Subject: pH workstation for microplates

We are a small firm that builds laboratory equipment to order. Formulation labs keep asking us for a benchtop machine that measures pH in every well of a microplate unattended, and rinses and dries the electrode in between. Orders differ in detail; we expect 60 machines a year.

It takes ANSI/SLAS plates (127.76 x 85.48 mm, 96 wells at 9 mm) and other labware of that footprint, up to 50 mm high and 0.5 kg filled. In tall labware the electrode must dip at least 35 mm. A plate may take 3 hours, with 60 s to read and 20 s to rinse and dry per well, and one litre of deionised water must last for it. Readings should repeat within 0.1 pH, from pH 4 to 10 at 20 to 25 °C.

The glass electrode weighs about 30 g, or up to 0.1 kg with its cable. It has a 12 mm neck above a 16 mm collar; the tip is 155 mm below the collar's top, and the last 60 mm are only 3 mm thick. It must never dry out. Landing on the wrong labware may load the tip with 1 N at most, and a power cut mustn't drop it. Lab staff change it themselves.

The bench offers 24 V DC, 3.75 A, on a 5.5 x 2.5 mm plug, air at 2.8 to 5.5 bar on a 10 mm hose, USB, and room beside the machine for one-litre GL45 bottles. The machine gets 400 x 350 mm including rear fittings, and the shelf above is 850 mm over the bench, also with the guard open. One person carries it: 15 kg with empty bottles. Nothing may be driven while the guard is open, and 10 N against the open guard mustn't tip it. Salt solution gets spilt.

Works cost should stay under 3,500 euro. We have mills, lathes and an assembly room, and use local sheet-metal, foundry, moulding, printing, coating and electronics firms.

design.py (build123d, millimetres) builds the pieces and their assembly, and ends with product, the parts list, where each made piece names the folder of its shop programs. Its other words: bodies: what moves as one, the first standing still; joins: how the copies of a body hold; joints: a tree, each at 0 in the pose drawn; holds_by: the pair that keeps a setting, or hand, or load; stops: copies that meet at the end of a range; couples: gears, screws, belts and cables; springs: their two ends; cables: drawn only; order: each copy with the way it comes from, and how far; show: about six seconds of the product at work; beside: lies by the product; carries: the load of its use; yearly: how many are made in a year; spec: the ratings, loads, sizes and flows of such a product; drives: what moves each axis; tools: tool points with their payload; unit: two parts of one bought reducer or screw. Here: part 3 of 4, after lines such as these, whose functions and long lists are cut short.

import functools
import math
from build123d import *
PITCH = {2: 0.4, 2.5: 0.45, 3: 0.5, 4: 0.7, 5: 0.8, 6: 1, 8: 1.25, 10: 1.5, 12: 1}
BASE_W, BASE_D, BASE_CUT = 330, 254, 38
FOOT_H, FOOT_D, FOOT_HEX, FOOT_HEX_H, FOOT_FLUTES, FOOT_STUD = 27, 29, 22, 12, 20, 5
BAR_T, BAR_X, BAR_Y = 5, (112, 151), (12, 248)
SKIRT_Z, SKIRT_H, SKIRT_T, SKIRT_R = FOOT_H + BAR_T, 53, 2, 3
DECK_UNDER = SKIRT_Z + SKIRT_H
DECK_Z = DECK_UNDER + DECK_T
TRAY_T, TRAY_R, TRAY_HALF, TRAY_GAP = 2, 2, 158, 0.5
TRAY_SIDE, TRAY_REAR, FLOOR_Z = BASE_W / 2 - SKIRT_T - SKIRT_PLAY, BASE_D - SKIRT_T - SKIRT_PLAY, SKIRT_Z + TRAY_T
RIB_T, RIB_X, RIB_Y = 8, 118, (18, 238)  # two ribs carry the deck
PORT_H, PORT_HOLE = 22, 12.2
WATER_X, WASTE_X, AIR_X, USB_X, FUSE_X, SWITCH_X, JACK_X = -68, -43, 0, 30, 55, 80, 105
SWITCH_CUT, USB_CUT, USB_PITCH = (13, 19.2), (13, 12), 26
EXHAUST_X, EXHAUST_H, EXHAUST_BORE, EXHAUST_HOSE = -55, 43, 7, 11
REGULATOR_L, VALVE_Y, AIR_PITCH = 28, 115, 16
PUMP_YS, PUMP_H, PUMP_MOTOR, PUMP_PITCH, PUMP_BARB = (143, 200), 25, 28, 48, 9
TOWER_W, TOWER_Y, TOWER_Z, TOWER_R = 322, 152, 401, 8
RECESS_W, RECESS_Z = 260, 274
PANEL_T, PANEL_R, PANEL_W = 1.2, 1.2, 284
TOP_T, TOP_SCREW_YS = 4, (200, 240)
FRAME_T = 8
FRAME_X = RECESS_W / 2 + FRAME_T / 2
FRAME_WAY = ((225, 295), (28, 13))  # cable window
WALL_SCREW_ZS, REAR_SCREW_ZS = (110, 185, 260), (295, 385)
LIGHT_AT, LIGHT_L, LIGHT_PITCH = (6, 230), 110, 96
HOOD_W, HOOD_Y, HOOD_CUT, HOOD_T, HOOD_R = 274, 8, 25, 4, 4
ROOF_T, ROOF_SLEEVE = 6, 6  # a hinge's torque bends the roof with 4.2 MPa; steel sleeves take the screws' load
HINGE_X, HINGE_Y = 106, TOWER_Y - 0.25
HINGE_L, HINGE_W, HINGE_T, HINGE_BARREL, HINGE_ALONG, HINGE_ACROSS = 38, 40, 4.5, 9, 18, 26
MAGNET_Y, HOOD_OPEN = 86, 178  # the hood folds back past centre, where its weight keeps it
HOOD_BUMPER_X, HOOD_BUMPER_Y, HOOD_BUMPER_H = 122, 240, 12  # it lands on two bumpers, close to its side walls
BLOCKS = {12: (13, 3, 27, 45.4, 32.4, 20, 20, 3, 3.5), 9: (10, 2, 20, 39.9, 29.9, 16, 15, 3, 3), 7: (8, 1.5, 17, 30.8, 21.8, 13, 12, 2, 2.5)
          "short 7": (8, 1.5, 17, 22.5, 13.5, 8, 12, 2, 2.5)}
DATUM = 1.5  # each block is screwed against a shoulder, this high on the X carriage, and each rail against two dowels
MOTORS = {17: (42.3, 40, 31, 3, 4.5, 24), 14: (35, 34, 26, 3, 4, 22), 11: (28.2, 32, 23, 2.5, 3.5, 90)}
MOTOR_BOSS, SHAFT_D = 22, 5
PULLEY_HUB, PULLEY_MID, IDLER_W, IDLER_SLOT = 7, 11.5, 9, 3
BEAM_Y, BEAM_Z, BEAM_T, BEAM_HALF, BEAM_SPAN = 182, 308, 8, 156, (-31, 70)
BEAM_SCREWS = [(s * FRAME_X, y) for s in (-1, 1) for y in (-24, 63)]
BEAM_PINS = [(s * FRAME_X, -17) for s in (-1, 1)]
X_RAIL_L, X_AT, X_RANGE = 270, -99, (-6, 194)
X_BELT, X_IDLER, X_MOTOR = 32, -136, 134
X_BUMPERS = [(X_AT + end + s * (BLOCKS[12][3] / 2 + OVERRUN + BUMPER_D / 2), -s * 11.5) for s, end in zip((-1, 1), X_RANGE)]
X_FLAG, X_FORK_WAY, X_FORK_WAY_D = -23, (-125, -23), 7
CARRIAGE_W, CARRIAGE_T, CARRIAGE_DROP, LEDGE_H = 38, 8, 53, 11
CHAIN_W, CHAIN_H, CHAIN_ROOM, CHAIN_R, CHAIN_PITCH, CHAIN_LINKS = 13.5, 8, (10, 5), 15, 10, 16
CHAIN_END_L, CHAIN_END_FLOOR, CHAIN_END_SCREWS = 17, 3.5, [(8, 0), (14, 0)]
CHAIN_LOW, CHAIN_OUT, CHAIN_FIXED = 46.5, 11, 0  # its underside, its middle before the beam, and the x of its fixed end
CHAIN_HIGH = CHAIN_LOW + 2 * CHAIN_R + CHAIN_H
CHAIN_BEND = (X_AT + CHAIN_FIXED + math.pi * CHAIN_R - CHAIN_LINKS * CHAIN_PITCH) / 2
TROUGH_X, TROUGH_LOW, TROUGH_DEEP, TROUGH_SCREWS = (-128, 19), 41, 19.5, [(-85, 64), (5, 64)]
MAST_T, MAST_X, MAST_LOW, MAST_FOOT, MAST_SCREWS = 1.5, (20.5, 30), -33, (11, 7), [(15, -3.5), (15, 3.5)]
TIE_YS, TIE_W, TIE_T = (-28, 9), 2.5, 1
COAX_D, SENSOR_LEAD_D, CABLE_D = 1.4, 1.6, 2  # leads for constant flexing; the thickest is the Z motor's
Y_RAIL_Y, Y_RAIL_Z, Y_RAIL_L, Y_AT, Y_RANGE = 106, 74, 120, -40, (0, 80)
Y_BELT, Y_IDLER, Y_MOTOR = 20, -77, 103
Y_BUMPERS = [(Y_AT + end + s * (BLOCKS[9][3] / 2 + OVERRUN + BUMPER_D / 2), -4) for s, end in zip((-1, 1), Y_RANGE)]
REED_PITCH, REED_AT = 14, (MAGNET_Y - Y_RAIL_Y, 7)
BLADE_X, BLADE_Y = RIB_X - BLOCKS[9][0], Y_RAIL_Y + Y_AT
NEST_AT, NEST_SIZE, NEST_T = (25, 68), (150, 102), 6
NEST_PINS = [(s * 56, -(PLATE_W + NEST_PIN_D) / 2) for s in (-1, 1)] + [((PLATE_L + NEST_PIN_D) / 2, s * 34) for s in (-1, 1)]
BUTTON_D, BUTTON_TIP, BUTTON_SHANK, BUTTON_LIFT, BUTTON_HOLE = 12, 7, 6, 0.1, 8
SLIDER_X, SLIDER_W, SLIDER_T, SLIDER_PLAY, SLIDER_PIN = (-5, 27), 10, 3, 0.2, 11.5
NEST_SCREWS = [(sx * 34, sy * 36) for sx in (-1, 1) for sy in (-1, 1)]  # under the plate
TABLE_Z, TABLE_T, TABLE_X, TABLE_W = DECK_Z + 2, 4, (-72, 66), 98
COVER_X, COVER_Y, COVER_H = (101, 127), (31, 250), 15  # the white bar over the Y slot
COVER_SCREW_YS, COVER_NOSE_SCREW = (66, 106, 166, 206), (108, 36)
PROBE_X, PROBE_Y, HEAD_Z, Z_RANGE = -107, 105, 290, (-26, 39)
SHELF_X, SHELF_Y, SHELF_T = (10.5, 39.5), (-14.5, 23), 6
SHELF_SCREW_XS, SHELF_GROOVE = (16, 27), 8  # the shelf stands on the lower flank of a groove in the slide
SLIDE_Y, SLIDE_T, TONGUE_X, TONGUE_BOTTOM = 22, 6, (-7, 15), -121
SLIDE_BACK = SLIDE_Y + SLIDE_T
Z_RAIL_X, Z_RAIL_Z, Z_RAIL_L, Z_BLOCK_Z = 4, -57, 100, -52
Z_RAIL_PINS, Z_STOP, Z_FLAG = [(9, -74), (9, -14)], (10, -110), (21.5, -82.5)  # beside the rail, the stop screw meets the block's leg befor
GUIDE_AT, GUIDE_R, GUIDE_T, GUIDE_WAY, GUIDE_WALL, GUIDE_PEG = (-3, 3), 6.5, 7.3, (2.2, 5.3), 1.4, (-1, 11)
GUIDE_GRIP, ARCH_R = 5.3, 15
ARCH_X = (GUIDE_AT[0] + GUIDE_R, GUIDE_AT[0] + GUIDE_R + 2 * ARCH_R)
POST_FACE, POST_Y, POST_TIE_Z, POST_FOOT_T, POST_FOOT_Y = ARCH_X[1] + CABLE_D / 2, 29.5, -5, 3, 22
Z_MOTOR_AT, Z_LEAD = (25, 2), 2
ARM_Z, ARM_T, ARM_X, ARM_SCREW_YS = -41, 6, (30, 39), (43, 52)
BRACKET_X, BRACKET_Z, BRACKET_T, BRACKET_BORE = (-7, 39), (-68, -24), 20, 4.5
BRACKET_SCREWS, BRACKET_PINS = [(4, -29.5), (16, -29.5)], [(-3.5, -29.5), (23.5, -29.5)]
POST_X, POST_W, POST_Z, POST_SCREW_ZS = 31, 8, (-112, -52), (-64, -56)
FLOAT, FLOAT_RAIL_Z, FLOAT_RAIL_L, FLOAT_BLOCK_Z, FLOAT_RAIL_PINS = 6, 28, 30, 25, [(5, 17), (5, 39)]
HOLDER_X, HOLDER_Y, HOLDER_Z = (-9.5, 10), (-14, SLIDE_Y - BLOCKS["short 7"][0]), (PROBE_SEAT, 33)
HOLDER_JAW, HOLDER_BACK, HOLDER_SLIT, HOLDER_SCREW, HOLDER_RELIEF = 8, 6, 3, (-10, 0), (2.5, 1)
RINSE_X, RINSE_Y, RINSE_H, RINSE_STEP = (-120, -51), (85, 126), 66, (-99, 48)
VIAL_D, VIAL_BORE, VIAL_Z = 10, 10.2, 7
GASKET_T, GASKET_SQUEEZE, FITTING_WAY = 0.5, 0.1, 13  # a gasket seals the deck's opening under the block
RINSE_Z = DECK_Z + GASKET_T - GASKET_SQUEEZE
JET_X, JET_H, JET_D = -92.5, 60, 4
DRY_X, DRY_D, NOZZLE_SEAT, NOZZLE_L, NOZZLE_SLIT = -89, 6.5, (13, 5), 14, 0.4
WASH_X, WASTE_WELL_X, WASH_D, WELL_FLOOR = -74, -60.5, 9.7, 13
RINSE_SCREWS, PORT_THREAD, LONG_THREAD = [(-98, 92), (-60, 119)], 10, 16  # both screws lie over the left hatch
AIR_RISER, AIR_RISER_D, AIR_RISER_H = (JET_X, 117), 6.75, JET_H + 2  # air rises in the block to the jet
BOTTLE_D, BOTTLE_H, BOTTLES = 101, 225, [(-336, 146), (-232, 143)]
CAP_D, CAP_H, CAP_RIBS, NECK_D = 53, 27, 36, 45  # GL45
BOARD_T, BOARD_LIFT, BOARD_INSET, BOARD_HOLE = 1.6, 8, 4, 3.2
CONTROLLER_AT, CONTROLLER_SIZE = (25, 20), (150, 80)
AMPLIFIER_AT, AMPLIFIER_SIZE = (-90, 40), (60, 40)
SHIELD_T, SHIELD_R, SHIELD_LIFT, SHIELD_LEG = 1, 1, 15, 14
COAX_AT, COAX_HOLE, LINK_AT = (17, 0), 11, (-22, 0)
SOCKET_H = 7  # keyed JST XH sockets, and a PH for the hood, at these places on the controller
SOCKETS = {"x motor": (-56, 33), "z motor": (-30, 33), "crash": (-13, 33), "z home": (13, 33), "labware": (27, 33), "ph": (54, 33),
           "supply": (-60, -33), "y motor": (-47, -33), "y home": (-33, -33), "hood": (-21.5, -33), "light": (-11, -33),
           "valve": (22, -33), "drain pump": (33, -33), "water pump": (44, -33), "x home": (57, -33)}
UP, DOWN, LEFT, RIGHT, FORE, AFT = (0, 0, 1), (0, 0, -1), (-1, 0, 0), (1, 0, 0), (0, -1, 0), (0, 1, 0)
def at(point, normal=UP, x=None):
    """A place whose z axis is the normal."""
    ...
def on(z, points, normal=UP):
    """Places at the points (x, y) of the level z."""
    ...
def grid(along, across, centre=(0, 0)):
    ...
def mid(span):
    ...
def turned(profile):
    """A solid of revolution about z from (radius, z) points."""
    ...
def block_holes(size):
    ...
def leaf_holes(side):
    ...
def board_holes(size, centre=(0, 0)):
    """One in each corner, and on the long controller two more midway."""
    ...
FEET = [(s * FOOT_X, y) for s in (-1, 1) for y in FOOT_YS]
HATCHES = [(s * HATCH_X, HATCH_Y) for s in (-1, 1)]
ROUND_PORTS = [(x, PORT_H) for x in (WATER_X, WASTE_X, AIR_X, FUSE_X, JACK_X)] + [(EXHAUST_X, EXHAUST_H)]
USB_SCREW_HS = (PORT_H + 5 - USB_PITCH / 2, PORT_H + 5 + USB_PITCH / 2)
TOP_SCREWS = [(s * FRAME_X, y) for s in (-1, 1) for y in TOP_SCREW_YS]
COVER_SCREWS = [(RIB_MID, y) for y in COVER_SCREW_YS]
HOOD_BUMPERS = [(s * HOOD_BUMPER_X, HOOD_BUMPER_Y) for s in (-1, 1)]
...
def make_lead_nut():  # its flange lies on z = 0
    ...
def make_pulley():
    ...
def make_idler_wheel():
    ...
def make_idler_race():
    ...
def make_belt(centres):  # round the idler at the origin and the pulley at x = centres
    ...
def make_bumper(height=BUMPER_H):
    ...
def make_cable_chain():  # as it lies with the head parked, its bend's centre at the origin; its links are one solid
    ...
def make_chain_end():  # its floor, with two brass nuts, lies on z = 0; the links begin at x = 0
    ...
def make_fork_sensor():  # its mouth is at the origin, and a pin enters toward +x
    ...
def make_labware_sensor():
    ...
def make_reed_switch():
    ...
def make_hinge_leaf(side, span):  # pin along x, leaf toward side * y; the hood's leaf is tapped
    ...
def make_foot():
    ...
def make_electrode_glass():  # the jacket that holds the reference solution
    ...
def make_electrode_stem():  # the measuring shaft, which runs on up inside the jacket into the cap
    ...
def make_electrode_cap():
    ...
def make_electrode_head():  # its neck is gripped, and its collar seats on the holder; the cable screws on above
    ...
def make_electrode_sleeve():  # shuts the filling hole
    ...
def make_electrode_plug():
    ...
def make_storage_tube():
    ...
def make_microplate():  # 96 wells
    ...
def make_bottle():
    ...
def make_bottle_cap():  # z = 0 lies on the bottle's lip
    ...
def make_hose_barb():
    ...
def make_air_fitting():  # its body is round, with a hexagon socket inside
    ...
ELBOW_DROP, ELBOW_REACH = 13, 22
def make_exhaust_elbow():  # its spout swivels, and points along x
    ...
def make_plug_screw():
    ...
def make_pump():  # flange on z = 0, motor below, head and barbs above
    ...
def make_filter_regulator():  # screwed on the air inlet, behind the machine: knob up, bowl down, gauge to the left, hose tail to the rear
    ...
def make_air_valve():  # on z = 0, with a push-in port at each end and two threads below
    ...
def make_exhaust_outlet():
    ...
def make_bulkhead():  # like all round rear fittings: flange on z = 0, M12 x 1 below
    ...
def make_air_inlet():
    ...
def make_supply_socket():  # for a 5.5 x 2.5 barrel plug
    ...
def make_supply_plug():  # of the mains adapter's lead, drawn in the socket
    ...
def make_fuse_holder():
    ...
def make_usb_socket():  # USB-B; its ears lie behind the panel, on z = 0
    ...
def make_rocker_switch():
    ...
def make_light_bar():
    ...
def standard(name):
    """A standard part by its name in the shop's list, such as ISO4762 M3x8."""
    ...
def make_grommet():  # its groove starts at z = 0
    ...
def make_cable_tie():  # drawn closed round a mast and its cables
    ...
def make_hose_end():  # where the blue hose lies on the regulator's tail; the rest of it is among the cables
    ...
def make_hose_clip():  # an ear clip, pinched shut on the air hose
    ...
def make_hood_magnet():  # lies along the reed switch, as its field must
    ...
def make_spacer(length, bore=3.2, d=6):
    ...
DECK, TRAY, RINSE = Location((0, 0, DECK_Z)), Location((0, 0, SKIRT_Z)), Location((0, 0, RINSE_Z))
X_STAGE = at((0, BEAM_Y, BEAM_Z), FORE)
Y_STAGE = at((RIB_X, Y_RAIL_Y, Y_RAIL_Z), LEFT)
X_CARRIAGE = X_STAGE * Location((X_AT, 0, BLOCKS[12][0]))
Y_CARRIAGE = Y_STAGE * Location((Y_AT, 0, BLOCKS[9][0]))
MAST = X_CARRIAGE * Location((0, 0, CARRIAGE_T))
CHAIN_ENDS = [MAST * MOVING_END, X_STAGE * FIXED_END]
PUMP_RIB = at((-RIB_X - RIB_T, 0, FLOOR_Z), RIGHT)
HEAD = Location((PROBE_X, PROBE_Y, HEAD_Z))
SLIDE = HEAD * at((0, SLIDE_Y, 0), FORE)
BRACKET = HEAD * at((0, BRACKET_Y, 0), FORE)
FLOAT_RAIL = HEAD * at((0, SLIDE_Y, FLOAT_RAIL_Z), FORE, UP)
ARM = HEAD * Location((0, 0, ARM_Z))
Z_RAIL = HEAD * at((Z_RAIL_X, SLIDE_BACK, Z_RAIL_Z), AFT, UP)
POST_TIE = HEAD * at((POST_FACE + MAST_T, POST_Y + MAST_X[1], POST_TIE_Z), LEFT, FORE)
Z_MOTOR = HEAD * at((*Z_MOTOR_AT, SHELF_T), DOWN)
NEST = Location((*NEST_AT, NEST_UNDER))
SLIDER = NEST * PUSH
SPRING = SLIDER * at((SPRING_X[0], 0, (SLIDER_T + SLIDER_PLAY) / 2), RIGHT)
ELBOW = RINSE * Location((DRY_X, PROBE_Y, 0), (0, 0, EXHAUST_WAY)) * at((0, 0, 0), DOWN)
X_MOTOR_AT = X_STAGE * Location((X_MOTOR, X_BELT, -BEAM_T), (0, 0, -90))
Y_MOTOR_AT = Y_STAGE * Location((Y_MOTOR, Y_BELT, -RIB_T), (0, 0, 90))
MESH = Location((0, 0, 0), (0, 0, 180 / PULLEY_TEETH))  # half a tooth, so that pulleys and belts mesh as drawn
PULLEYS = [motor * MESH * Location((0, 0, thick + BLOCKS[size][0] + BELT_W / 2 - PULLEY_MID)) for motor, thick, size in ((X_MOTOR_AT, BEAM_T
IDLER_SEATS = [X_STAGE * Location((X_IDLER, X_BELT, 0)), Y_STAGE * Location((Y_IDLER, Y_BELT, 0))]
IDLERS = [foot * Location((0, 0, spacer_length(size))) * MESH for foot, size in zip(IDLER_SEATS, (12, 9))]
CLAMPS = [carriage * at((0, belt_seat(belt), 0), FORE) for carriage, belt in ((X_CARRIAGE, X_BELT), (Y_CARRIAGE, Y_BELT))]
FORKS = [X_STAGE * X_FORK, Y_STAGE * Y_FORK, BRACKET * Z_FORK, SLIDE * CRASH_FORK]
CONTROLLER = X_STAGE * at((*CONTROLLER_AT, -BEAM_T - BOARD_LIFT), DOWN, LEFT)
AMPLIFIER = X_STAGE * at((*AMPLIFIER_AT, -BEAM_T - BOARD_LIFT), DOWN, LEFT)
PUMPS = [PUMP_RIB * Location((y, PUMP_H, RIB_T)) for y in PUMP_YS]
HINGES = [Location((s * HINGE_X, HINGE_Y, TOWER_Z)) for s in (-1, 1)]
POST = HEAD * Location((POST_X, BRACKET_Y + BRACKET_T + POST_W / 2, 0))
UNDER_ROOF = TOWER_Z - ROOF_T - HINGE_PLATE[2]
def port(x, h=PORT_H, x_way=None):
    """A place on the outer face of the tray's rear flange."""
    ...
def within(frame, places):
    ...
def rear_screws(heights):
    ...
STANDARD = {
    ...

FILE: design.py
    "Table screw": ("ISO10642 M3x12", within(NEST, on(NEST_T, TAB_SCREWS))),
    "Blade pin": ("ISO2338 3x10", within(NEST, on(-5, TAB_PINS))),
    "Slider pin": ("ISO2338 3x6", [SLIDER * Location((SLIDER_PIN, 0, -0.4))]),
    "Nest screw": ("ISO10642 M3x10", within(NEST, on(NEST_T, NEST_SCREWS))),
    "Y cover screw": ("ISO10642 M3x20", on(DECK_Z + COVER_H, COVER_SCREWS)),
    "Nose screw": ("ISO10642 M3x20", on(DECK_Z + COVER_H, [COVER_NOSE_SCREW])),
    "Beam pin": ("ISO2338 3x10", within(X_STAGE, on(-BEAM_T - 5, BEAM_PINS))),
    "Beam screw": ("ISO4762 M4x16", within(X_STAGE, on(0, BEAM_SCREWS))),
    "Mast screw": ("ISO7380 M3x8", within(MAST, on(MAST_T, MAST_SCREWS))),
    "Trough screw": ("ISO7380 M3x8", within(X_STAGE, on(MAST_T, TROUGH_SCREWS))),
    "Chain screw": ("ISO7380 M3x5", [p for end in CHAIN_ENDS for p in within(end, on(-MAST_T, CHAIN_END_SCREWS, DOWN))]),
    "Cable guide screw": ("ISO7380 M3x10", within(SLIDE, on(-SLIDE_T - GUIDE_GRIP, [GUIDE_AT], DOWN))),
    "Cable post screw": ("ISO7380 M3x8", within(ARM, on(ARM_T + POST_FOOT_T, [(mid(ARM_X), POST_FOOT_Y)]))),
    "Controller screw": ("ISO4762 M3x16", within(CONTROLLER, on(BOARD_T, board_holes(CONTROLLER_SIZE)))),
    "Shield screw": ("ISO4762 M3x30", within(AMPLIFIER, on(BOARD_T + SHIELD_LIFT + SHIELD_T, board_holes(AMPLIFIER_SIZE)))),
    "Bracket pin": ("ISO2338 3x16", within(BRACKET, on(-BRACKET_T - CARRIAGE_T - DATUM, BRACKET_PINS))),
    "Bracket screw": ("ISO4762 M4x16", within(BRACKET, on(-BRACKET_T - CARRIAGE_T - DATUM, BRACKET_SCREWS, DOWN))),
    "Post screw": ("ISO7380 M3x14", [POST * at((0, POST_W / 2, z), AFT) for z in POST_SCREW_ZS]),
    "Arm screw": ("ISO7380 M3x12", within(ARM, on(ARM_T, ARM_SCREWS))),
    "Nut screw": ("ISO4762 M2.5x8", within(ARM, on(ARM_T + 3, NUT_SCREWS))),
    "Shelf screw": ("ISO4762 M3x10", within(SLIDE, on(-SLIDE_T, [(x, SHELF_T / 2) for x in SHELF_SCREW_XS], DOWN))),
    "Z stop screw": ("ISO4762 M3x5", within(SLIDE, on(-SLIDE_T, [Z_STOP], DOWN))),
    "Holder screw": ("ISO7380 M3x16", [HEAD * at((HOLDER_X[0], *HOLDER_SCREW), LEFT)]),
    "Head cover screw": ("ISO10642 M3x8", within(HEAD, SHROUD_SCREWS)),
    "Ceiling nut": ("CLINCH M3", on(RECESS_Z + PANEL_T, LIGHT_SCREWS)),
    "Light screw": ("ISO7380 M3x10", on(RECESS_Z - 6, LIGHT_SCREWS, DOWN)),
    "Wall screw": ("ISO7380 M3x8", rear_screws(WALL_SCREW_ZS)),
    "Rear cover screw": ("ISO7380 M3x8", rear_screws(REAR_SCREW_ZS)),
    "Top screw": ("ISO10642 M4x12", on(TOWER_Z, TOP_SCREWS)),
    "Leaf screw": ("ISO10642 M4x10", on(TOWER_Z + HINGE_T, LEAF_SCREWS)),
    "Roof screw": ("ISO4762 M4x14", on(UNDER_ROOF, ROOF_SCREWS, DOWN)),
}


def fitted(name):
    size, places = STANDARD[name]
    return [place * standard(size) for place in places]


def copies(piece, places):
    return [place * piece for place in places]


if __name__ == "__main__":
    assembly = Compound(children=[
        Location((0, 0, DECK_UNDER)) * make_deck(),  # Deck-1
        Location((0, 0, DECK_UNDER)) * make_ballast(),  # Ballast-1
        TRAY * make_skirt(),  # Skirt-1
        TRAY * make_tray(),  # Tray-1
        *copies(make_hatch(), on(SKIRT_Z - TRAY_T, HATCHES)),  # Hatch
        *copies(make_foot_bar(), [Location((0, 0, FOOT_H)), Location((0, 0, SKIRT_Z), (0, 180, 0))]),  # Foot bar
        *copies(make_foot(), on(0, FEET)),  # Foot
        PUMP_RIB * make_pump_rib(),  # Pump rib-1
        PUMPS[0] * make_pump(),  # Drain pump-1
        PUMPS[1] * make_pump(),  # Water pump-1
        port(AIR_X) * make_filter_regulator(),  # Filter regulator-1
        Location((AIR_X, VALVE_Y, FLOOR_Z)) * make_air_valve(),  # Air valve-1
        *copies(make_bulkhead(), [port(WATER_X), port(WASTE_X)]),  # Bulkhead
        port(AIR_X) * make_air_inlet(),  # Air inlet-1
        port(EXHAUST_X, EXHAUST_H) * make_exhaust_outlet(),  # Exhaust outlet-1
        port(AIR_X) * Location((0, 0, REGULATOR_L)) * make_hose_end(),  # Air hose-1
        port(AIR_X) * Location((0, 0, REGULATOR_L + 8)) * make_hose_clip(),  # Hose clip-1
        port(FUSE_X) * make_fuse_holder(),  # Fuse holder-1
        port(JACK_X) * make_supply_socket(),  # Supply socket-1
        port(JACK_X) * make_supply_plug(),  # Supply plug-1
        *copies(standard("NUT M12"), [port(x, h) * at((0, 0, -TRAY_T), DOWN) for x, h in ROUND_PORTS]),  # Panel nut
        port(SWITCH_X, x_way=UP) * make_rocker_switch(),  # Power switch-1
        port(USB_X, mid(USB_SCREW_HS)) * Location((0, 0, -TRAY_T)) * make_usb_socket(),  # USB socket-1

        Y_STAGE * make_y_beam(),  # Y beam-1
        Y_STAGE * make_rail(9, Y_RAIL_L),  # Y rail-1
        Y_STAGE * Location((Y_AT, 0, 0)) * make_rail_block(9),  # Y block-1
        Y_CARRIAGE * make_y_saddle(),  # Y saddle-1
        Y_MOTOR_AT * make_motor_case(14),  # Y motor case-1
        Y_MOTOR_AT * make_motor_stator(14),  # Y motor stator-1
        Y_MOTOR_AT * MESH * make_motor_shaft(14),  # Y motor shaft-1
        IDLER_SEATS[1] * make_y_idler_spacer(),  # Y idler spacer-1
        IDLER_SEATS[1] * Location((0, 0, BLOCKS[9][0])) * make_belt(Y_MOTOR - Y_IDLER),  # Y belt-1
        Y_STAGE * Location((*REED_AT, -RIB_T)) * make_reed_switch(),  # Hood switch-1

        NEST * Location((0, 0, -TABLE_T)) * make_y_table(),  # Y table-1
        NEST * make_nest(),  # Nest-1
        *copies(make_nest_pin(), within(NEST, on(NEST_T, NEST_PINS))),  # Nest pin
        SLIDER * Location((0, 0, NEST_T + BUTTON_LIFT)) * make_nest_button(),  # Nest button-1
        SLIDER * make_button_slider(),  # Button slider-1
        SPRING * make_button_spring(),  # Button spring-1
        NEST * Location((0, 0, NEST_T)) * make_microplate(),  # Microplate-1
        DECK * Location((BLADE_X, Y_RAIL_Y, 0)) * make_slot_rim(),  # Slot rim-1
        DECK * make_y_cover(),  # Y cover-1

        RINSE * make_rinse_block(),  # Rinse block-1
        RINSE * Location((0, 0, -GASKET_T)) * make_rinse_gasket(),  # Rinse gasket-1
        RINSE * Location((DRY_X, PROBE_Y, RINSE_H)) * make_air_nozzle(),  # Air nozzle-1
        RINSE * Location((PROBE_X, PROBE_Y, VIAL_Z)) * make_storage_tube(),  # Storage tube-1
        *copies(make_hose_barb(), on(RINSE_Z, WELLS, DOWN)),  # Hose barb
        at((*AIR_RISER, RINSE_Z), DOWN) * make_air_fitting(),  # Air fitting-1
        ELBOW * make_exhaust_elbow(),  # Exhaust elbow-1
        RINSE * at((JET_X, RINSE_Y[0], JET_H), FORE) * make_plug_screw(),  # Plug screw-1

        *copies(make_side_frame(), [at((s * FRAME_X - FRAME_T / 2, 0, 0), RIGHT) for s in (-1, 1)]),  # Side frame
        X_STAGE * make_x_beam(),  # X beam-1
        X_STAGE * make_rail(12, X_RAIL_L),  # X rail-1
        X_STAGE * Location((X_AT, 0, 0)) * make_rail_block(12),  # X block-1
        X_CARRIAGE * make_x_carriage(),  # X carriage-1
        MAST * make_cable_mast(),  # Cable mast-1
        X_STAGE * make_chain_trough(),  # Chain trough-1
        X_STAGE * Location((CHAIN_BEND, mid((CHAIN_LOW, CHAIN_HIGH)), CHAIN_OUT)) * make_cable_chain(),  # Cable chain-1
        *copies(make_chain_end(), CHAIN_ENDS),  # Chain end
        *copies(make_cable_tie(), [MAST * Location((0, y, 0)) for y in TIE_YS] + [POST_TIE]),  # Cable tie
        X_MOTOR_AT * make_motor_case(17),  # X motor case-1
        X_MOTOR_AT * make_motor_stator(17),  # X motor stator-1
        X_MOTOR_AT * MESH * make_motor_shaft(17),  # X motor shaft-1
        IDLER_SEATS[0] * make_x_idler_spacer(),  # X idler spacer-1
        IDLER_SEATS[0] * Location((0, 0, BLOCKS[12][0])) * make_belt(X_MOTOR - X_IDLER),  # X belt-1
        *copies(make_pulley(), PULLEYS),  # Pulley
        *copies(make_idler_wheel(), IDLERS),  # Idler wheel
        *copies(make_idler_race(), IDLERS),  # Idler race
        *copies(make_belt_clamp(), CLAMPS),  # Belt clamp
        *copies(make_bumper(), within(X_STAGE, on(0, X_BUMPERS)) + within(Y_STAGE, on(0, Y_BUMPERS))),  # Bumper
        *copies(make_fork_sensor(), FORKS),  # Fork sensor

        CONTROLLER * make_controller_board(),  # Controller board-1
        AMPLIFIER * make_ph_board(),  # pH board-1
        AMPLIFIER * Location((0, 0, BOARD_T + SHIELD_LIFT)) * make_board_shield(),  # Board shield-1
        AMPLIFIER * Location((*COAX_AT, BOARD_T + SHIELD_LIFT)) * make_grommet(),  # Grommet-1
        *copies(make_spacer(BOARD_LIFT), within(CONTROLLER, on(-BOARD_LIFT, board_holes(CONTROLLER_SIZE))) + within(AMPLIFIER, on(-BOARD_LIFT, board_holes(AMPLIFIER_SIZE)))),  # Board spacer
        *copies(make_spacer(SHIELD_LIFT), within(AMPLIFIER, on(BOARD_T, board_holes(AMPLIFIER_SIZE)))),  # Shield spacer

        BRACKET * make_z_bracket(),  # Z bracket-1
        Z_RAIL * Location((Z_BLOCK_Z - Z_RAIL_Z, 0, 0)) * make_rail_block(7),  # Z block-1
        ARM * make_nut_arm(),  # Nut arm-1
        ARM * Location((*Z_MOTOR_AT, ARM_T)) * make_lead_nut(),  # Lead nut-1
        POST * make_labware_sensor(),  # Labware sensor-1
        SLIDE * make_z_slide(),  # Z slide-1
        SLIDE * Location((0, 0, -SLIDE_T)) * make_cable_guide(),  # Cable guide-1
        HEAD * make_cable_post(),  # Cable post-1
        Z_RAIL * make_rail(7, Z_RAIL_L),  # Z rail-1
        HEAD * make_motor_shelf(),  # Motor shelf-1
        Z_MOTOR * make_motor_case(11),  # Z motor case-1
        Z_MOTOR * make_motor_stator(11),  # Z motor stator-1
        Z_MOTOR * make_motor_shaft(11, 0),  # Lead screw-1
        *copies(turned([(1.35, 0), (2.5, 0), (2.5, 1), (1.35, 1)]), within(Z_MOTOR, on(SHELF_T, grid(MOTORS[11][2], MOTORS[11][2])))),  # Z motor washer
        HEAD * make_head_cover(),  # Head cover-1
        FLOAT_RAIL * make_rail(7, FLOAT_RAIL_L),  # Float rail-1
        FLOAT_RAIL * Location((FLOAT_BLOCK_Z - FLOAT_RAIL_Z, 0, 0)) * make_rail_block(7, "short 7"),  # Float block-1
        HEAD * make_electrode_holder(),  # Electrode holder-1
        HEAD * make_electrode_glass(),  # Electrode glass-1
        HEAD * make_electrode_stem(),  # Electrode stem-1
        HEAD * make_electrode_cap(),  # Electrode cap-1
        HEAD * make_electrode_head(),  # Electrode head-1
        HEAD * make_electrode_sleeve(),  # Electrode sleeve-1
        HEAD * make_electrode_plug(),  # Electrode plug-1

        DECK * make_shell(),  # Shell-1
        DECK * make_recess_wall(),  # Recess wall-1
        Location((*LIGHT_AT, RECESS_Z)) * make_light_bar(),  # Light bar-1
        at((0, BASE_D, 0), FORE) * make_rear_cover(),  # Rear cover-1
        Location((0, 0, TOWER_Z - TOP_T)) * make_top_plate(),  # Top plate-1
        DECK * make_hood_wall(),  # Hood wall-1
        Location((0, 0, TOWER_Z - ROOF_T)) * make_hood_roof(),  # Hood roof-1
        *copies(make_spacer(ROOF_T, 4.3, ROOF_SLEEVE), on(TOWER_Z - ROOF_T, ROOF_SCREWS)),  # Roof sleeve
        *copies(make_bumper(HOOD_BUMPER_H), on(TOWER_Z, HOOD_BUMPERS)),  # Hood bumper
        at((HOOD_W / 2 - HOOD_T, MAGNET_Y, DECK_Z + 4), LEFT) * make_hood_magnet(),  # Hood magnet-1
        *copies(make_hinge_plate(), on(UNDER_ROOF, [(s * HINGE_X, ROOF_SCREWS[0][1]) for s in (-1, 1)])),  # Hinge plate
        *copies(make_hinge_leaf(1, [(-HINGE_L / 2, -9), (9, HINGE_L / 2)]), HINGES),  # Fixed leaf
        *copies(make_hinge_leaf(-1, [(-8.8, 8.8)]), HINGES),  # Moving leaf
        *copies(make_bottle(), on(0, BOTTLES)),  # Bottle
        *copies(make_bottle_cap(), on(BOTTLE_H, BOTTLES)),  # Bottle cap

        *fitted("Frame pin"),  # Frame pin
        *fitted("Frame screw"),  # Frame screw
        *fitted("Rinse block screw"),  # Rinse block screw
        *fitted("Rib screw"),  # Rib screw
        *fitted("Ballast screw"),  # Ballast screw
        *fitted("Y beam pin"),  # Y beam pin
        *fitted("Foot bar screw"),  # Foot bar screw
        *fitted("Clinch nut"),  # Clinch nut
        *fitted("Hatch screw"),  # Hatch screw
        *fitted("Skirt screw"),  # Skirt screw
        *fitted("Air part screw"),  # Air part screw
        *fitted("USB screw"),  # USB screw
        *fitted("Pump screw"),  # Pump screw
        *fitted("Rail pin"),  # Rail pin
        *fitted("X rail screw"),  # X rail screw
        *fitted("Y rail screw"),  # Y rail screw
        *fitted("Z rail screw"),  # Z rail screw
        *fitted("Float rail screw"),  # Float rail screw
        *fitted("Float block screw"),  # Float block screw
        *fitted("Float stop pin"),  # Float stop pin
        *fitted("Crash pin"),  # Crash pin
        *fitted("X block screw"),  # X block screw
        *fitted("Y block screw"),  # Y block screw
        *fitted("Z block screw"),  # Z block screw
        *fitted("X motor screw"),  # X motor screw
        *fitted("Y motor screw"),  # Y motor screw
        *fitted("Y motor washer"),  # Y motor washer
        *fitted("Z motor screw"),  # Z motor screw
        *fitted("Set screw"),  # Set screw
        *fitted("Idler screw"),  # Idler screw
        *fitted("Idler washer"),  # Idler washer
        *fitted("Idler nut"),  # Idler nut
        *fitted("Clamp screw"),  # Clamp screw
        *fitted("Fork screw"),  # Fork screw
        *fitted("Long flag pin"),  # Long flag pin
        *fitted("Y flag pin"),  # Y flag pin
        *fitted("Short flag pin"),  # Short flag pin
        *fitted("Reed screw"),  # Reed screw
        *fitted("Table screw"),  # Table screw
        *fitted("Blade pin"),  # Blade pin
        *fitted("Slider pin"),  # Slider pin
        *fitted("Nest screw"),  # Nest screw
        *fitted("Y cover screw"),  # Y cover screw
        *fitted("Nose screw"),  # Nose screw
        *fitted("Beam pin"),  # Beam pin
        *fitted("Beam screw"),  # Beam screw
        *fitted("Mast screw"),  # Mast screw
        *fitted("Trough screw"),  # Trough screw
        *fitted("Chain screw"),  # Chain screw
        *fitted("Cable guide screw"),  # Cable guide screw
        *fitted("Cable post screw"),  # Cable post screw
        *fitted("Controller screw"),  # Controller screw
        *fitted("Shield screw"),  # Shield screw
        *fitted("Bracket pin"),  # Bracket pin
        *fitted("Bracket screw"),  # Bracket screw
        *fitted("Post screw"),  # Post screw
        *fitted("Arm screw"),  # Arm screw
        *fitted("Nut screw"),  # Nut screw
        *fitted("Shelf screw"),  # Shelf screw
        *fitted("Z stop screw"),  # Z stop screw
        *fitted("Holder screw"),  # Holder screw
        *fitted("Head cover screw"),  # Head cover screw
        *fitted("Ceiling nut"),  # Ceiling nut
        *fitted("Light screw"),  # Light screw
        *fitted("Wall screw"),  # Wall screw
        *fitted("Rear cover screw"),  # Rear cover screw
        *fitted("Top screw"),  # Top screw
        *fitted("Leaf screw"),  # Leaf screw
        *fitted("Roof screw"),  # Roof screw
    ])


# ================================================================ cables and hoses
def lead(d, finish, *corners):
    """A cable along straight runs between corners, which it rounds at three diameters. A body's name holds for the corners after it.
    A list of body, point and direction is passed as it stands."""
    points, body = [], "frame"
    for corner in corners:
        if isinstance(corner, str):
            body = corner
        else:
            points.append(corner if isinstance(corner, list) else (body, Vector(corner), None))
    ways = [(b[1] - a[1]).normalized() for a, b in zip(points, points[1:])]
    through = [(*points[0][:2], ways[0])]
    for (body, p, way), before, after in zip(points[1:], ways, ways[1:]):
        reach = 3.2 * d * math.tan(math.radians(before.get_angle(after)) / 2) * (way is None)
        through += [(body, p - before * reach, before), (body, p + after * reach, after)] if reach > 0.3 else [(body, p, after if way is None else way)]
    through.append((*points[-1][:2], ways[-1]))
    through = [t for t, last in zip(through, [None] + through) if not last or (t[1] - last[1]).length > 1]
    return {"d": d, "finish": finish, "through": [[body, [round(v, 2) for v in p], [round(v, 3) for v in way]] for body, p, way in through]}


def socket(name, y):
    """The last two corners of a lead that comes along the level y behind the controller and plugs into it."""
    x, end, z = (CONTROLLER * Location((*SOCKETS[name], BOARD_T + SOCKET_H))).position
    return (x, y, z), (x, end, z)


def riser(x, y, level, name):
    """Up a column from (x, y) in the deck's opening, through the side frame's window, and to a socket."""
    return (x, y, 110), (x, level, 260), (x, level, FRAME_WAY[0][1]), *socket(name, level)


# The moving leads' places on the mast and in the chain: the sensors' lie between the electrode's and the motor's.
LANES = {"electrode": 0, "crash": 1.7, "z home": 3.5, "labware": 5.3, "z motor": 7.4}
LANE_X, LANE_Y, CHAIN_Y = X_AT + MAST_X[0] + 0.9, BEAM_Y - MAST_OUT - MAST_T - CABLE_D / 2, BEAM_Y - CHAIN_OUT - CHAIN_ROOM[0] / 2 + 1
# Those from the head: how far each lies behind the slide in the guide, and at what height it passes under the front panel.
LAYERS = {"z motor": (1, 267.2), "crash": (2.9, 269.1), "electrode": (4.5, 270.8)}


def in_head(*points):
    return [tuple((HEAD * Location(p)).position) for p in points]


def along_arc(body, place, radius, start, end):
    """Places on an arc about the place's z axis, every 45 degrees, each with its direction."""
    turn = 1 if end > start else -1
    planes = [Plane(place * Location((0, 0, 0), (0, 0, a)) * Location((radius, 0, 0))) for a in range(start, end + turn, 45 * turn)]
    return [[body, plane.origin, plane.y_dir * turn] for plane in planes]


def z_loop(name):
    """Round the guide's U, over the arch that rolls with the Z stroke, down the post, and under the front panel."""
    y, under = SLIDE_BACK + LAYERS[name][0], LAYERS[name][1]
    crown = GUIDE_AT[1] + 1 + Z_RANGE[1] / 2  # the arch rolls half as far as the head, but is drawn on it
    x, post_y, _ = in_head((ARCH_X[1], y + POST_Y - SLIDE_BACK + 0.2, 0))[0]
    return (*in_head((GUIDE_AT[0] - GUIDE_R, y, 17)), *along_arc("head", HEAD * at((GUIDE_AT[0], y, GUIDE_AT[1]), FORE), GUIDE_R, 180, 360),
            *along_arc("head", HEAD * at((mid(ARCH_X), y, crown), FORE), ARCH_R, 180, 0),
            "x carriage", (x, post_y, HEAD_Z + POST_TIE_Z), (x, post_y, under), (LANE_X + LANES[name], LANE_Y, under))


def over_slide(name, y, top):
    """Along the cover's arch, over the top of the slide, and down behind its left edge."""
    return in_head((13, y, top), (1, y, 48.5), (GUIDE_AT[0] - GUIDE_R, SLIDE_BACK + LAYERS[name][0], 39))


def x_chain(name, level):
    """Up the mast, through the chain, and back over the beam to the level y."""
    x, y, turn = LANE_X + LANES[name], CHAIN_Y + LANES[name], TROUGH_X[1] + 15 - LANES[name]
    low, high = BEAM_Z + CHAIN_LOW + CHAIN_END_FLOOR + CABLE_D / 2, BEAM_Z + CHAIN_HIGH - CHAIN_END_FLOOR - CABLE_D / 2
    bend = at((CHAIN_BEND, y, mid((low, high))), FORE)  # the bend rolls half as far as the carriage, but is drawn on the frame
    return ("x carriage", (x, LANE_Y, BEAM_Z), (x, LANE_Y, low), (x, y, low), (X_AT + 3, y, low), *along_arc("frame", bend, CHAIN_R, 270, 90),
            "frame", (CHAIN_FIXED, y, high), (turn, y, high), (turn, level, high))


def hose(d, finish, *points):
    """A hose that hangs or lies free, through points with their directions."""
    return {"d": d, "finish": finish, "through": [["frame", list(p), list(Vector(way).normalized())] for p, way in points]}


WIRE, TUBE, PORT_Z = "black rubber", "#e6e4d2 plastic", SKIRT_Z + PORT_H
BARB_X, BARB_LOW, BARB_HIGH = 30 - RIB_X, FLOOR_Z + PUMP_H - PUMP_BARB, FLOOR_Z + PUMP_H + PUMP_BARB

# Supply: an external adapter gives 24 V, 3.75 A at the socket; the 2 A slow fuse and the switch lie in its plus lead.
# 24 V rail, 1.7 A at most: three A4988 drivers (X 1 A, Y 0.8 A, Z 0.6 A a phase), and a MOSFET each for
#   both pumps (0.2 A each), the air valve (0.1 A) and the light (0.1 A).
# 5 V rail, 0.5 A from a converter on the controller, behind a diode that keeps USB out of it: processor, three home forks, crash fork, labware sensor, pH board.
# Each load and sensor has its own sheathed lead, of two to four cores, to the socket of its name; the Z motor's is screened.
# The hood's reed switch gates all three step lines and the MOSFETs of both pumps and the air valve, and the crash fork gates Z's downward steps,
#   all without the processor. The motors keep their
#   holding current, so that a hand can't push the parked electrode against its tube. The power switch cuts the drives; no axis has a brake or an encoder.
# The electrode's low-noise coaxial lead ends on the pH board, whose shield is grounded; USB joins the rear socket to the processor.
# Leads that flex do so at radius 15: 10.7 diameters for the electrode's
CABLES = [
    lead(1.6, "red plastic", (JACK_X - 1.5, 234, PORT_Z), (JACK_X - 1.5, 224, PORT_Z), (90, 214, PORT_Z), (FUSE_X, 214, PORT_Z), (FUSE_X, 226, PORT_Z)),
    lead(1.6, "red plastic", (FUSE_X + 4.5, 229, PORT_Z), (67, 229, PORT_Z), (67, 229, 43), (67, 222, 39), (SWITCH_X, 222, 51), (SWITCH_X, 235, 51)),
    lead(1.6, "red plastic", (SWITCH_X, 235, 57), (SWITCH_X, 227, 57), (SWITCH_X, 227, 69), (SWITCH_X, 241, 69), (148, 241, 69), *riser(148, 241, 220, "supply")),
    lead(1.6, WIRE, (JACK_X + 1.5, 234, PORT_Z), (JACK_X + 1.5, 227, PORT_Z), (JACK_X + 1.5, 227, 66), (JACK_X + 1.5, 243, 66), (150.2, 243, 66), *riser(150.2, 243, 222, "supply")),
    lead(3, WIRE, (USB_X, 228, 59), (USB_X, 215, 59), (USB_X, 215, 80), (USB_X, 246, 80), (143.5, 245, 75), (143.5, 245, 110), (143.5, 216, 260), (143.5, 216, 295),
         (122, 216, 295), (112, 205, 312), (100, 205, 312)),
    lead(3, WIRE, (155, 229.5, PORT_Z), (155, 240, PORT_Z), *riser(155, 240, 226, "y motor")),
    lead(2, WIRE, (113.5, 188.5, 66.5), (113.5, 195.5, 66.5), (113.5, 195.5, 80), (113.5, 241, 73), (146, 241, 73), *riser(146, 241, 230, "y home")),
    lead(2, WIRE, (129, 97.5, 77), (129, 110, 77), (152.4, 150, 77), (152.4, 230, 77), *riser(152.4, 230, 234, "hood")),
    lead(3, WIRE, (110, 226, 340), (81, 226, 340), *socket("x motor", 226)),
    lead(2, WIRE, (-117.5, 179, 285), (X_FORK_WAY[0], 179, 285), (X_FORK_WAY[0], 215, 285), *socket("x home", 215)),
    lead(3, WIRE, (-151, PUMP_YS[1], 74), (-151, 232, 74), *riser(-151, 232, 220, "water pump")),
    lead(3, WIRE, (-146, PUMP_YS[0], 73), (-146, PUMP_YS[0] + 20, 79), (-146, 236, 79), *riser(-146, 236, 224, "drain pump")),
    lead(3, WIRE, (24, VALVE_Y, 62), (24, VALVE_Y, 76), (15, 243, 65), (-146, 244, 65), *riser(-146, 244, 228, "valve")),
    lead(3, WIRE, (*LIGHT_AT, RECESS_Z + 5), (*LIGHT_AT, 295), *socket("light", LIGHT_AT[1])),
    lead(2, WIRE, (-66, 203, 348), (-53, 203, 348), (-53, 218, 348), *socket("ph", 218)),
    lead(COAX_D, WIRE, "electrode", *in_head((0, 0, 34), (0, 0, 41)), "head", *in_head((13, 6, 47)), *over_slide("electrode", 26.6, 52), *z_loop("electrode"),
         *x_chain("electrode", 232), (PROBE_X, 232, 372), (PROBE_X, 232, 348), (PROBE_X, 209, 348)),
    lead(CABLE_D, WIRE, "head", *in_head((25, 19.1, 34), (25, 25.6, 34), (25, 25.6, 46)), *over_slide("z motor", 23.5, 48.5), *z_loop("z motor"), *x_chain("z motor", 228), *socket("z motor", 228)),
    lead(SENSOR_LEAD_D, WIRE, "head", *in_head((-6.7, 19, -2), (-11, 19, 0), (-11, 18.5, 24), (-11.8, 22, 31), (-11.8, 31, 31)), *z_loop("crash"), *x_chain("crash", 225), *socket("crash", 225)),
    lead(SENSOR_LEAD_D, WIRE, "x carriage", (-85.5, 138, 259), (-85.5, 138, 267.2), (LANE_X + LANES["z home"], LANE_Y, 267.2), *x_chain("z home", 222), *socket("z home", 222)),
    lead(SENSOR_LEAD_D, WIRE, "x carriage", (-75, 165, 238), (-75, 165, 245), (LANE_X + LANES["labware"], 165, 256), (LANE_X + LANES["labware"], LANE_Y, 272),
         *x_chain("labware", 219), *socket("labware", 219)),
    hose(5, WIRE, ((JACK_X, TRAY_REAR + 32, PORT_Z), AFT), ((85, 385, 16), (-0.6, 1, -0.5)), ((0, 435, 2.5), (-1, 0.15, 0)), ((-170, 420, 2.5), (-1, -0.25, 0)),
         ((-363, 298, 2.5), (-1, -0.3, 0)), ((-462, 292, 2.5), LEFT)),
]
# Water: bottle, bulkhead, pump, wash well. Waste: weir, waste well, pump, bulkhead, bottle.
# Air: blue hose, regulator, valve, nozzle, exhaust hose, rear outlet. The 3 l of dry air of one drying take up the drop of clean rinse water that they blow off.
HOSES = [
    lead(5, TUBE, (WATER_X, 236, PORT_Z), (WATER_X, PUMP_YS[1], BARB_LOW), (BARB_X, PUMP_YS[1], BARB_LOW)),
    lead(5, TUBE, (BARB_X, PUMP_YS[1], BARB_HIGH), (-58, PUMP_YS[1], BARB_HIGH), (-58, 150, 57), (WASH_X, PROBE_Y, 55), (WASH_X, PROBE_Y, RINSE_Z - 16)),
    lead(5, TUBE, (WASTE_WELL_X, PROBE_Y, RINSE_Z - 16), (WASTE_WELL_X, PROBE_Y, BARB_LOW), (WASTE_WELL_X, PUMP_YS[0], BARB_LOW), (BARB_X, PUMP_YS[0], BARB_LOW)),
    lead(5, TUBE, (BARB_X, PUMP_YS[0], BARB_HIGH), (WASTE_X, PUMP_YS[0], BARB_HIGH), (WASTE_X, 205, PORT_Z), (WASTE_X, 236, PORT_Z)),
    lead(EXHAUST_HOSE, TUBE, tuple((ELBOW * Location((ELBOW_REACH, 0, ELBOW_DROP))).position), (EXHAUST_X, PROBE_Y + EXHAUST_X - DRY_X, RINSE_Z - ELBOW_DROP),
         (EXHAUST_X, 205, RINSE_Z - ELBOW_DROP), (EXHAUST_X, TRAY_REAR - 20, SKIRT_Z + EXHAUST_H)),
    lead(6, "blue plastic", (AIR_X, 236, PORT_Z), (AIR_X, VALVE_Y + 21, PORT_Z)),
    lead(4, "blue plastic", (AIR_X, VALVE_Y - 21, PORT_Z), (AIR_X, 75, PORT_Z), (-35, 75, 64), (-35, AIR_RISER[1], 64), (*AIR_RISER, 64), (*AIR_RISER, RINSE_Z - 14)),
    hose(5, TUBE, ((-351, 146, 8), (0.06, 0, 1)), ((-338, 146, 205), (0.03, 0, 1)), ((-336, 146, 227.5), (0.2, 0.15, 1)), ((-325, 155, 239), (1, 0.8, 0)), ((-298, 185, 185), (0.35, 0.3, -1)),
         ((-255, 250, 50), (0.6, 0.7, -1)), ((-140, 315, 30), (1, 0.1, 0.2)), ((WATER_X, 280, PORT_Z), FORE), ((WATER_X, 264, PORT_Z), FORE)),
    hose(5, TUBE, ((-223, 143, 150), (-0.08, 0, 1)), ((-229.5, 143, 205), (-0.08, 0, 1)), ((-232, 143, 227.5), (-0.2, 0.12, 1)), ((-245, 151, 240), (-1, 0.6, 0)), ((-293, 196, 175), (-0.25, 0.4, -1)),
         ((-290, 270, 35), (0.4, 0.9, -1)), ((-140, 340, 20), (1, 0, 0.2)), ((WASTE_X, 285, PORT_Z), FORE), ((WASTE_X, 264, PORT_Z), FORE)),
    hose(15, "#4a86f0 plastic", ((-420, 6, 7.5), (1, 0.1, 0)), ((-284, 24, 7.5), (1, 0.22, 0)), ((-180, 63, 7.5), (1, 0.7, 0)), ((-110, 170, 7.5), (0.2, 1, 0)),
         ((-105, 330, 7.5), AFT), ((-52, 395, 28), (1, 0, 0.45)), ((AIR_X, 335, PORT_Z), FORE), ((AIR_X, TRAY_REAR + REGULATOR_L + 20, PORT_Z), FORE)),
]


# ================================================================ product
def each(name, *numbers):
    """Copies by their numbers; without numbers, all copies of a standard part."""
    return [f"{name}-{n}" for n in numbers or range(1, len(STANDARD[name][1]) + 1)]


def one(*names):
    return [f"{name}-1" for name in names]


def put(names, way=UP, travel=30):
    return {"put": names, "from": way, "travel": travel}


def made(name, material, finish):
    return {name: {"folder": name.lower().replace(" ", "_"), "material": material, "finish": finish}}


def bought(name, what, material, finish, grams, *threads, **more):
    return {name: {"bought": what, "material": material, "finish": finish, "grams": grams, "threads": [t for some in threads for t in some], **more}}


def thread(d, points, z0, z1, male=False, pitch=None):
    return [{"male": male, "d": d, "pitch": pitch or PITCH[d], "from": [x, y, z0], "to": [x, y, z1]} for x, y in points]


def rail_set(axis, size, length, rail_grams, block_grams, kind=None, style="long"):
    what, (top, *_, m, deep) = f"profile rail and carriage miniature {size}, {style}, {length} long", BLOCKS[kind or size]
    return (bought(f"{axis} rail", what, "stainless steel 440C", "stainless steel", rail_grams)
            | bought(f"{axis} block", what, "stainless steel 440C", "stainless steel", block_grams, thread(m, block_holes(kind or size), top, top - deep)))


def motor_set(axis, frame, what, case_grams, stator_grams):
    _, _, square, m, deep, _ = MOTORS[frame]
    return (bought(f"{axis} motor case", what, "die-cast aluminium", "aluminium", case_grams, thread(m, grid(square, square), 0, -deep))
            | bought(f"{axis} motor stator", what, "laminated steel", "black paint", stator_grams))


ALU, SHEET_ALU, STEEL = "aluminium 6061-T6", "aluminium 5052-H32", "steel DC01"
WHITE, BLACK, ANODISED, AXIS = "#f1f2ea paint", "#17171a paint", "black anodised", [(0, 0)]
STAINLESS = {"material": "stainless steel 304", "finish": "stainless steel"}  # all fasteners are A2; screws in metal get a threadlocker, but none near the acrylic
X_MOTOR_NAME = "hybrid stepper motor, 1.8 degrees, 42 mm frame, 40 long, 5 mm D shaft, 1.2 A, 0.42 N m"
Y_MOTOR_NAME = "hybrid stepper motor, 1.8 degrees, 35 mm frame, 34 long, 5 mm D shaft, 0.8 A, 0.18 N m"
Z_MOTOR_NAME = "lead screw stepper motor 11 x 32, 0.06 N m, screw 5 x 2, 90 long, with anti-backlash nut"
ELECTRODE = "micro pH electrode, glass, shaft 3 x 60, screw head"
CHAIN = f"cable chain, inside 10 x 5, radius {CHAIN_R}, {CHAIN_LINKS} links of {CHAIN_PITCH}, with two end brackets"
HINGE, IDLER = "torque hinge 38 x 40, 0.95 N m, for M4", "idler pulley GT2, 20 teeth, on stainless ball bearings, bore 5"
PIECES = [
    made("Deck", ALU, WHITE), made("Skirt", SHEET_ALU, WHITE), made("Tray", SHEET_ALU, "aluminium"), made("Hatch", SHEET_ALU, "aluminium"),
    made("Foot bar", "mild steel S235", BLACK), made("Ballast", "mild steel S235", BLACK),
    made("Pump rib", ALU, "aluminium"), made("Y beam", ALU, "aluminium"), made("Y saddle", ALU, "aluminium"), made("Y idler spacer", ALU, "aluminium"),
    made("Y table", ALU, ANODISED), made("Nest", ALU, ANODISED), made("Y cover", ALU, WHITE),
    made("Nest pin", "stainless steel 303", "stainless steel"), made("Nest button", "stainless steel 303", "stainless steel"),
    made("Button slider", "stainless steel 304", "stainless steel"), made("Button spring", "stainless steel 304", "stainless steel"),
    made("Slot rim", "acrylic", "#f1f2ea plastic"), made("Rinse gasket", "silicone", "#ecece2 plastic"), made("Air nozzle", "acetal (POM)", "#ecece2 plastic"),
    made("Rinse block", "acetal (POM)", "#ecece2 plastic"), made("Side frame", ALU, WHITE), made("X beam", ALU, "aluminium"), made("X carriage", ALU, ANODISED),
    made("Cable mast", SHEET_ALU, "aluminium"), made("Chain trough", SHEET_ALU, "aluminium"), made("X idler spacer", ALU, "aluminium"), made("Belt clamp", ALU, "aluminium"),
    made("Controller board", "FR4", "green plastic"), made("pH board", "FR4", "green plastic"), made("Board shield", SHEET_ALU, "aluminium"),
    made("Z bracket", ALU, ANODISED), made("Nut arm", ALU, ANODISED), made("Z slide", ALU, ANODISED), made("Motor shelf", ALU, ANODISED),
    made("Head cover", "PA12", "#1b1b1d plastic"), made("Cable guide", "PA12", "#1b1b1d plastic"), made("Cable post", "PA12", "#1b1b1d plastic"), made("Electrode holder", ALU, ANODISED),
    made("Shell", STEEL, WHITE), made("Recess wall", STEEL, WHITE), made("Rear cover", STEEL, WHITE), made("Top plate", ALU, WHITE),
    made("Hood wall", "acrylic", "clear"), made("Hood roof", "acrylic", "clear"), made("Hinge plate", SHEET_ALU, "aluminium"),
    rail_set("X", 12, X_RAIL_L, 176, 54), rail_set("Y", 9, Y_RAIL_L, 46, 26), rail_set("Z", 7, Z_RAIL_L, 22, 15),
    rail_set("Float", 7, FLOAT_RAIL_L, 7, 10, "short 7", "short, no play, no wipers"),
    motor_set("X", 17, X_MOTOR_NAME, 53, 223), motor_set("Y", 14, Y_MOTOR_NAME, 32, 134), motor_set("Z", 11, Z_MOTOR_NAME, 22, 84),
    bought("X motor shaft", X_MOTOR_NAME, "stainless steel 303", "ground steel", 9),
    bought("Y motor shaft", Y_MOTOR_NAME, "stainless steel 303", "ground steel", 8),
    bought("Lead screw", Z_MOTOR_NAME, "stainless steel 303", "stainless steel", 18, thread(5, AXIS, 3, MOTORS[11][5], True, Z_LEAD)),
    bought("Lead nut", Z_MOTOR_NAME, "acetal", "black plastic", 2, thread(5, AXIS, -9, 3, pitch=Z_LEAD)),
    bought("X belt", "timing belt round-tooth 2 mm, 6 wide, endless, 580 long, 290 teeth", "rubber", "black rubber", 4.3, flexible=True),
    bought("Y belt", "timing belt round-tooth 2 mm, 6 wide, endless, 400 long, 200 teeth", "rubber", "black rubber", 3, flexible=True),
    bought("Pulley", "timing pulley GT2, 20 teeth, 6 mm belt, bore 5", "aluminium 6061", "aluminium", 6,
           [{"male": False, "d": 3, "pitch": PITCH[3], "from": [0, SHAFT_D / 2, PULLEY_HUB / 2], "to": [0, 8, PULLEY_HUB / 2]}]),
    bought("Idler wheel", IDLER, "aluminium 6061", "aluminium", 3), bought("Idler race", IDLER, "stainless steel 440C", "stainless steel", 2),
    bought("Bumper", "rubber bumper 10 x 8 with M4 stud", "rubber", "black rubber", 2, thread(4, AXIS, 0, -6, True)),
    bought("Fork sensor", "slot photo sensor, 6 mm slot, 5 V, NPN dark-on, with lead", "pbt", "black plastic", 3),
    bought("Labware sensor", "diffuse photoelectric sensor 8 x 8 x 60, 5 V, with lead", "zinc die-cast", BLACK, 14),

    bought("Hood switch", "reed switch, flat pack, 0.5 A, with lead", "pbt", "black plastic", 4),
    bought("Hood bumper", "rubber bumper 10 x 12 with M4 stud", "rubber", "black rubber", 2.4, thread(4, AXIS, 0, -6, True)),
    bought("Cable chain", CHAIN, "pa66", "black plastic", 8, flexible=True),
    bought("Chain end", CHAIN, "pa66", "black plastic", 1.5, thread(3, CHAIN_END_SCREWS, 0, CHAIN_END_FLOOR)),
    bought("Electrode glass", ELECTRODE, "glass", "clear", 11),
    bought("Electrode stem", ELECTRODE, "glass", "#dcdae0 plastic", 3),
    bought("Electrode cap", ELECTRODE, "abs", "white plastic", 3),
    bought("Electrode sleeve", ELECTRODE, "silicone", "#1f4a94 plastic", 0.3),
    bought("Electrode head", ELECTRODE, "pps", "#3a5a9c plastic", 7, thread(10, AXIS, 20, 28, True)),
    bought("Electrode plug", "screw-on coaxial plug of the electrode's lead", "pp", "black plastic", 3, thread(10, AXIS, 20, 29)),
    bought("Storage tube", "test tube 10 x 59, flat bottom", "pp", "#eee8ec plastic", 1.6),
    bought("Microplate", "96-well microplate, ANSI/SLAS", "polystyrene", "#d6d2da plastic", 45, prop=True),
    bought("Bottle", "laboratory bottle 1 l, GL45", "glass", "clear", 560, thread(NECK_D, AXIS, 207, BOTTLE_H, True, 4)),
    bought("Bottle cap", "screw cap GL45 with tube port and vent", "pp", "#f56a0a plastic", 16, thread(NECK_D, AXIS, 5 - CAP_H, 0, pitch=4)),
    bought("Foot", "fluted instrument foot 29 x 27 with M5 x 6 stud", "pa6", "black plastic", 22, thread(FOOT_STUD, AXIS, FOOT_H, FOOT_H + BAR_T + 1, True)),
    bought("Drain pump", "peristaltic pump 24 V 5 W, 80 ml/min, clip-on head", "pa6", "#d8d8d2 plastic", 110),  # twice as fast as the well is filled
    bought("Water pump", "peristaltic pump 24 V 5 W, 40 ml/min, clip-on head", "pa6", "#d8d8d2 plastic", 110),
    bought("Filter regulator", "miniature air filter regulator with gauge, 10 bar, hose tail 10 mm to M10 x 1", "aluminium", "grey paint", 100, thread(10, AXIS, 5, 13, pitch=1)),
    bought("Air valve", "solenoid valve 2/2, 24 V 2.4 W, 8 bar, closed at rest, push-in 6 mm to 4 mm", "aluminium", "black plastic", 85, thread(3, [(0, -AIR_PITCH / 2), (0, AIR_PITCH / 2)], 0, 6)),
    # The rinse block takes long-threaded fittings, two diameters deep in its acetal; their sizes are assumed
    bought("Hose barb", "hose barb M5 x 10 for plastics, hose 3.2 mm, with seal", "stainless steel 316", "stainless steel", 4, thread(5, AXIS, 0, -PORT_THREAD, True)),
    bought("Air fitting", "straight push-in connector M8 x 16 for plastics, 4 mm tube, with seal", "brass", "nickel", 9, thread(8, AXIS, 0, -LONG_THREAD, True)),
    bought("Exhaust elbow", "swivel hose elbow M10 x 16 for plastics, hose 8 mm, with seal", "pp", "white plastic", 3, thread(10, AXIS, 0, -LONG_THREAD, True)),
    bought("Exhaust outlet", "bulkhead hose fitting M12 x 1, hose 8 mm", "pp", "white plastic", 2, thread(12, AXIS, 0, -8, True)),
    bought("Plug screw", "slotted sealing screw M5 x 10", "stainless steel 316", "stainless steel", 2.4, thread(5, AXIS, 0, -PORT_THREAD, True)),
    bought("Bulkhead", "bulkhead hose fitting M12 x 1, hose 3.2 mm", "pp", "white plastic", 2, thread(12, AXIS, 0, -8, True)),
    bought("Air inlet", "bulkhead fitting M12 x 1, nipple M10 x 1 to push-in 6 mm", "brass", "nickel", 20, thread(12, AXIS, 0, -8, True), thread(10, AXIS, 5, 12, True, 1)),
    bought("Fuse holder", "panel fuse holder M12 with fuse 5 x 20, 2 A slow", "pbt", "black plastic", 6, thread(12, AXIS, 0, -10, True)),
    bought("Supply socket", "DC inlet socket for a 5.5 x 2.5 plug, M12 bush, 24 V 5 A", "pa6", "black plastic", 3, thread(12, AXIS, 0, -14, True)),
    bought("Supply plug", "moulded barrel plug 5.5 x 2.5 of a 24 V mains adapter's lead", "pvc", "black plastic", 5),
    bought("Panel nut", "panel nut M12 x 1", "brass", "nickel", 2, thread(12, AXIS, 0, 4)),
    bought("Power switch", "snap-in rocker switch for a 19.2 x 13 hole, on-off, 6 A", "pa66", "black plastic", 3.7),
    bought("USB socket", "USB-B panel socket with lead, M3 brass nuts 26 apart", "pvc", "black plastic", 9, thread(3, [(0, -USB_PITCH / 2), (0, USB_PITCH / 2)], 0, -6)),
    bought("Light bar", "LED light bar 110 long, magenta, 24 V 2.4 W", "aluminium 6061", "#ff9af0 plastic", 16),
    bought("Fixed leaf", HINGE, "zinc die-cast", "#a9adb0 paint", 26), bought("Moving leaf", HINGE, "zinc die-cast", "#a9adb0 paint", 18, thread(4, leaf_holes(-1), 0, HINGE_T)),
    bought("Grommet", "split rubber grommet for an 11 hole in 1 mm sheet, bore 6", "rubber", "black rubber", 0.4),
    bought("Cable tie", "cable tie 2.5 x 100, nylon, 80 N", "pa66", "black plastic", 0.3, flexible=True),
    bought("Air hose", "braided air hose 10 x 15, 15 bar", "rubber", "#4a86f0 plastic", 2, flexible=True),
    bought("Hose clip", "ear clip for a 15 mm hose, 7 wide, stainless", "stainless steel 304", "stainless steel", 2),
    bought("Hood magnet", "block magnet 20 x 4 x 3, NdFeB, magnetised along its length", "neodymium", "nickel", 1.8),
    bought("Z motor washer", "thick washer 2.7 x 5 x 1, stainless", "stainless steel 304", "stainless steel", 0.1),
    bought("Roof sleeve", "stainless round spacer M4 x 6, plain, outside 6", "stainless steel 304", "stainless steel", 0.7),
    bought("Board spacer", "aluminium round spacer M3 x 8, plain, outside 6", "aluminium", "aluminium", 0.4),
    bought("Shield spacer", "aluminium round spacer M3 x 15, plain, outside 6", "aluminium", "aluminium", 0.8),
    {name: {"bought": size, **STAINLESS} for name, (size, _) in STANDARD.items()},
]


def belt_stage(axis, n, face, back, toward_belt, along, carriage):
    """The steps that build the X or Y stage (copies number n) on its beam. The carriage gets its pins on the press, before it meets its block."""
    pair = (2 * n - 1, 2 * n)
    washers = [put(each("Y motor washer"), face)] if axis == "Y" else []
    return [
        put(one(f"{axis} beam")), put(each("Rail pin", *pair), face), put(one(f"{axis} rail"), face), put(each(f"{axis} rail screw"), face),
        put(one(f"{axis} block"), along, 90), put(each("Bumper", *pair), face), put(each("Fork sensor", n), face), put(each("Fork screw", *pair), face),
        put(one(f"{axis} motor case", f"{axis} motor stator", f"{axis} motor shaft"), back), *washers, put(each(f"{axis} motor screw"), face),
        put(each("Pulley", n), face), put(each("Set screw", n), tuple((PULLEYS[n - 1] * Location(AFT)).position - PULLEYS[n - 1].position), 6),
        put(one(f"{axis} idler spacer"), face), put(each("Idler wheel", n) + each("Idler race", n), face), put(each("Idler screw", n), face, 45),
        put(each("Idler washer", n), back), put(each("Idler nut", n), back),
        {"put": one(f"{axis} belt"), "in_place": "wound"},  # it is endless, and slips over both wheels before the idler is drawn tight
        {"group": f"{axis} carriage with its pins", "steps": carriage}, put([f"@{axis} carriage with its pins"], face), put(each(f"{axis} block screw"), face),
        {"put": each("Belt clamp", n), "path": [[2 * v for v in toward_belt], [30 * v for v in face]]}, put(each("Clamp screw", *pair), toward_belt, 10),
    ]


NEST_PIN_COPIES = each("Nest pin", 1, 2, 3, 4)
CHAIN_PARTS = one("Cable chain") + each("Chain end", 1, 2)
X_STEPS = belt_stage("X", 1, FORE, AFT, UP, LEFT, [put(one("X carriage")), put(one("Long flag pin") + each("Bracket pin"), AFT)]) + [
    put(each("Beam pin"), AFT), put(each("Board spacer", *range(1, 11)), AFT), put(one("Controller board", "pH board"), AFT), put(each("Controller screw"), AFT),
    put(each("Shield spacer", 1, 2, 3, 4), AFT), put(one("Board shield"), AFT), put(one("Grommet"), AFT, 10), put(each("Shield screw"), AFT, 40),
    {"group": "chain", "steps": [put(CHAIN_PARTS), put(one("Cable mast"), DOWN), put(each("Chain screw", 1, 2), DOWN), put(one("Chain trough"), AFT), put(each("Chain screw", 3, 4))]},
    put(["@chain"], FORE), put(each("Trough screw") + each("Mast screw"), FORE)]
Y_STEPS = belt_stage("Y", 2, LEFT, RIGHT, DOWN, FORE, [put(one("Y saddle")), put(one("Y flag pin"), RIGHT), put(each("Blade pin"))]) + [
    put(one("Hood switch"), RIGHT), put(each("Reed screw"), RIGHT)]
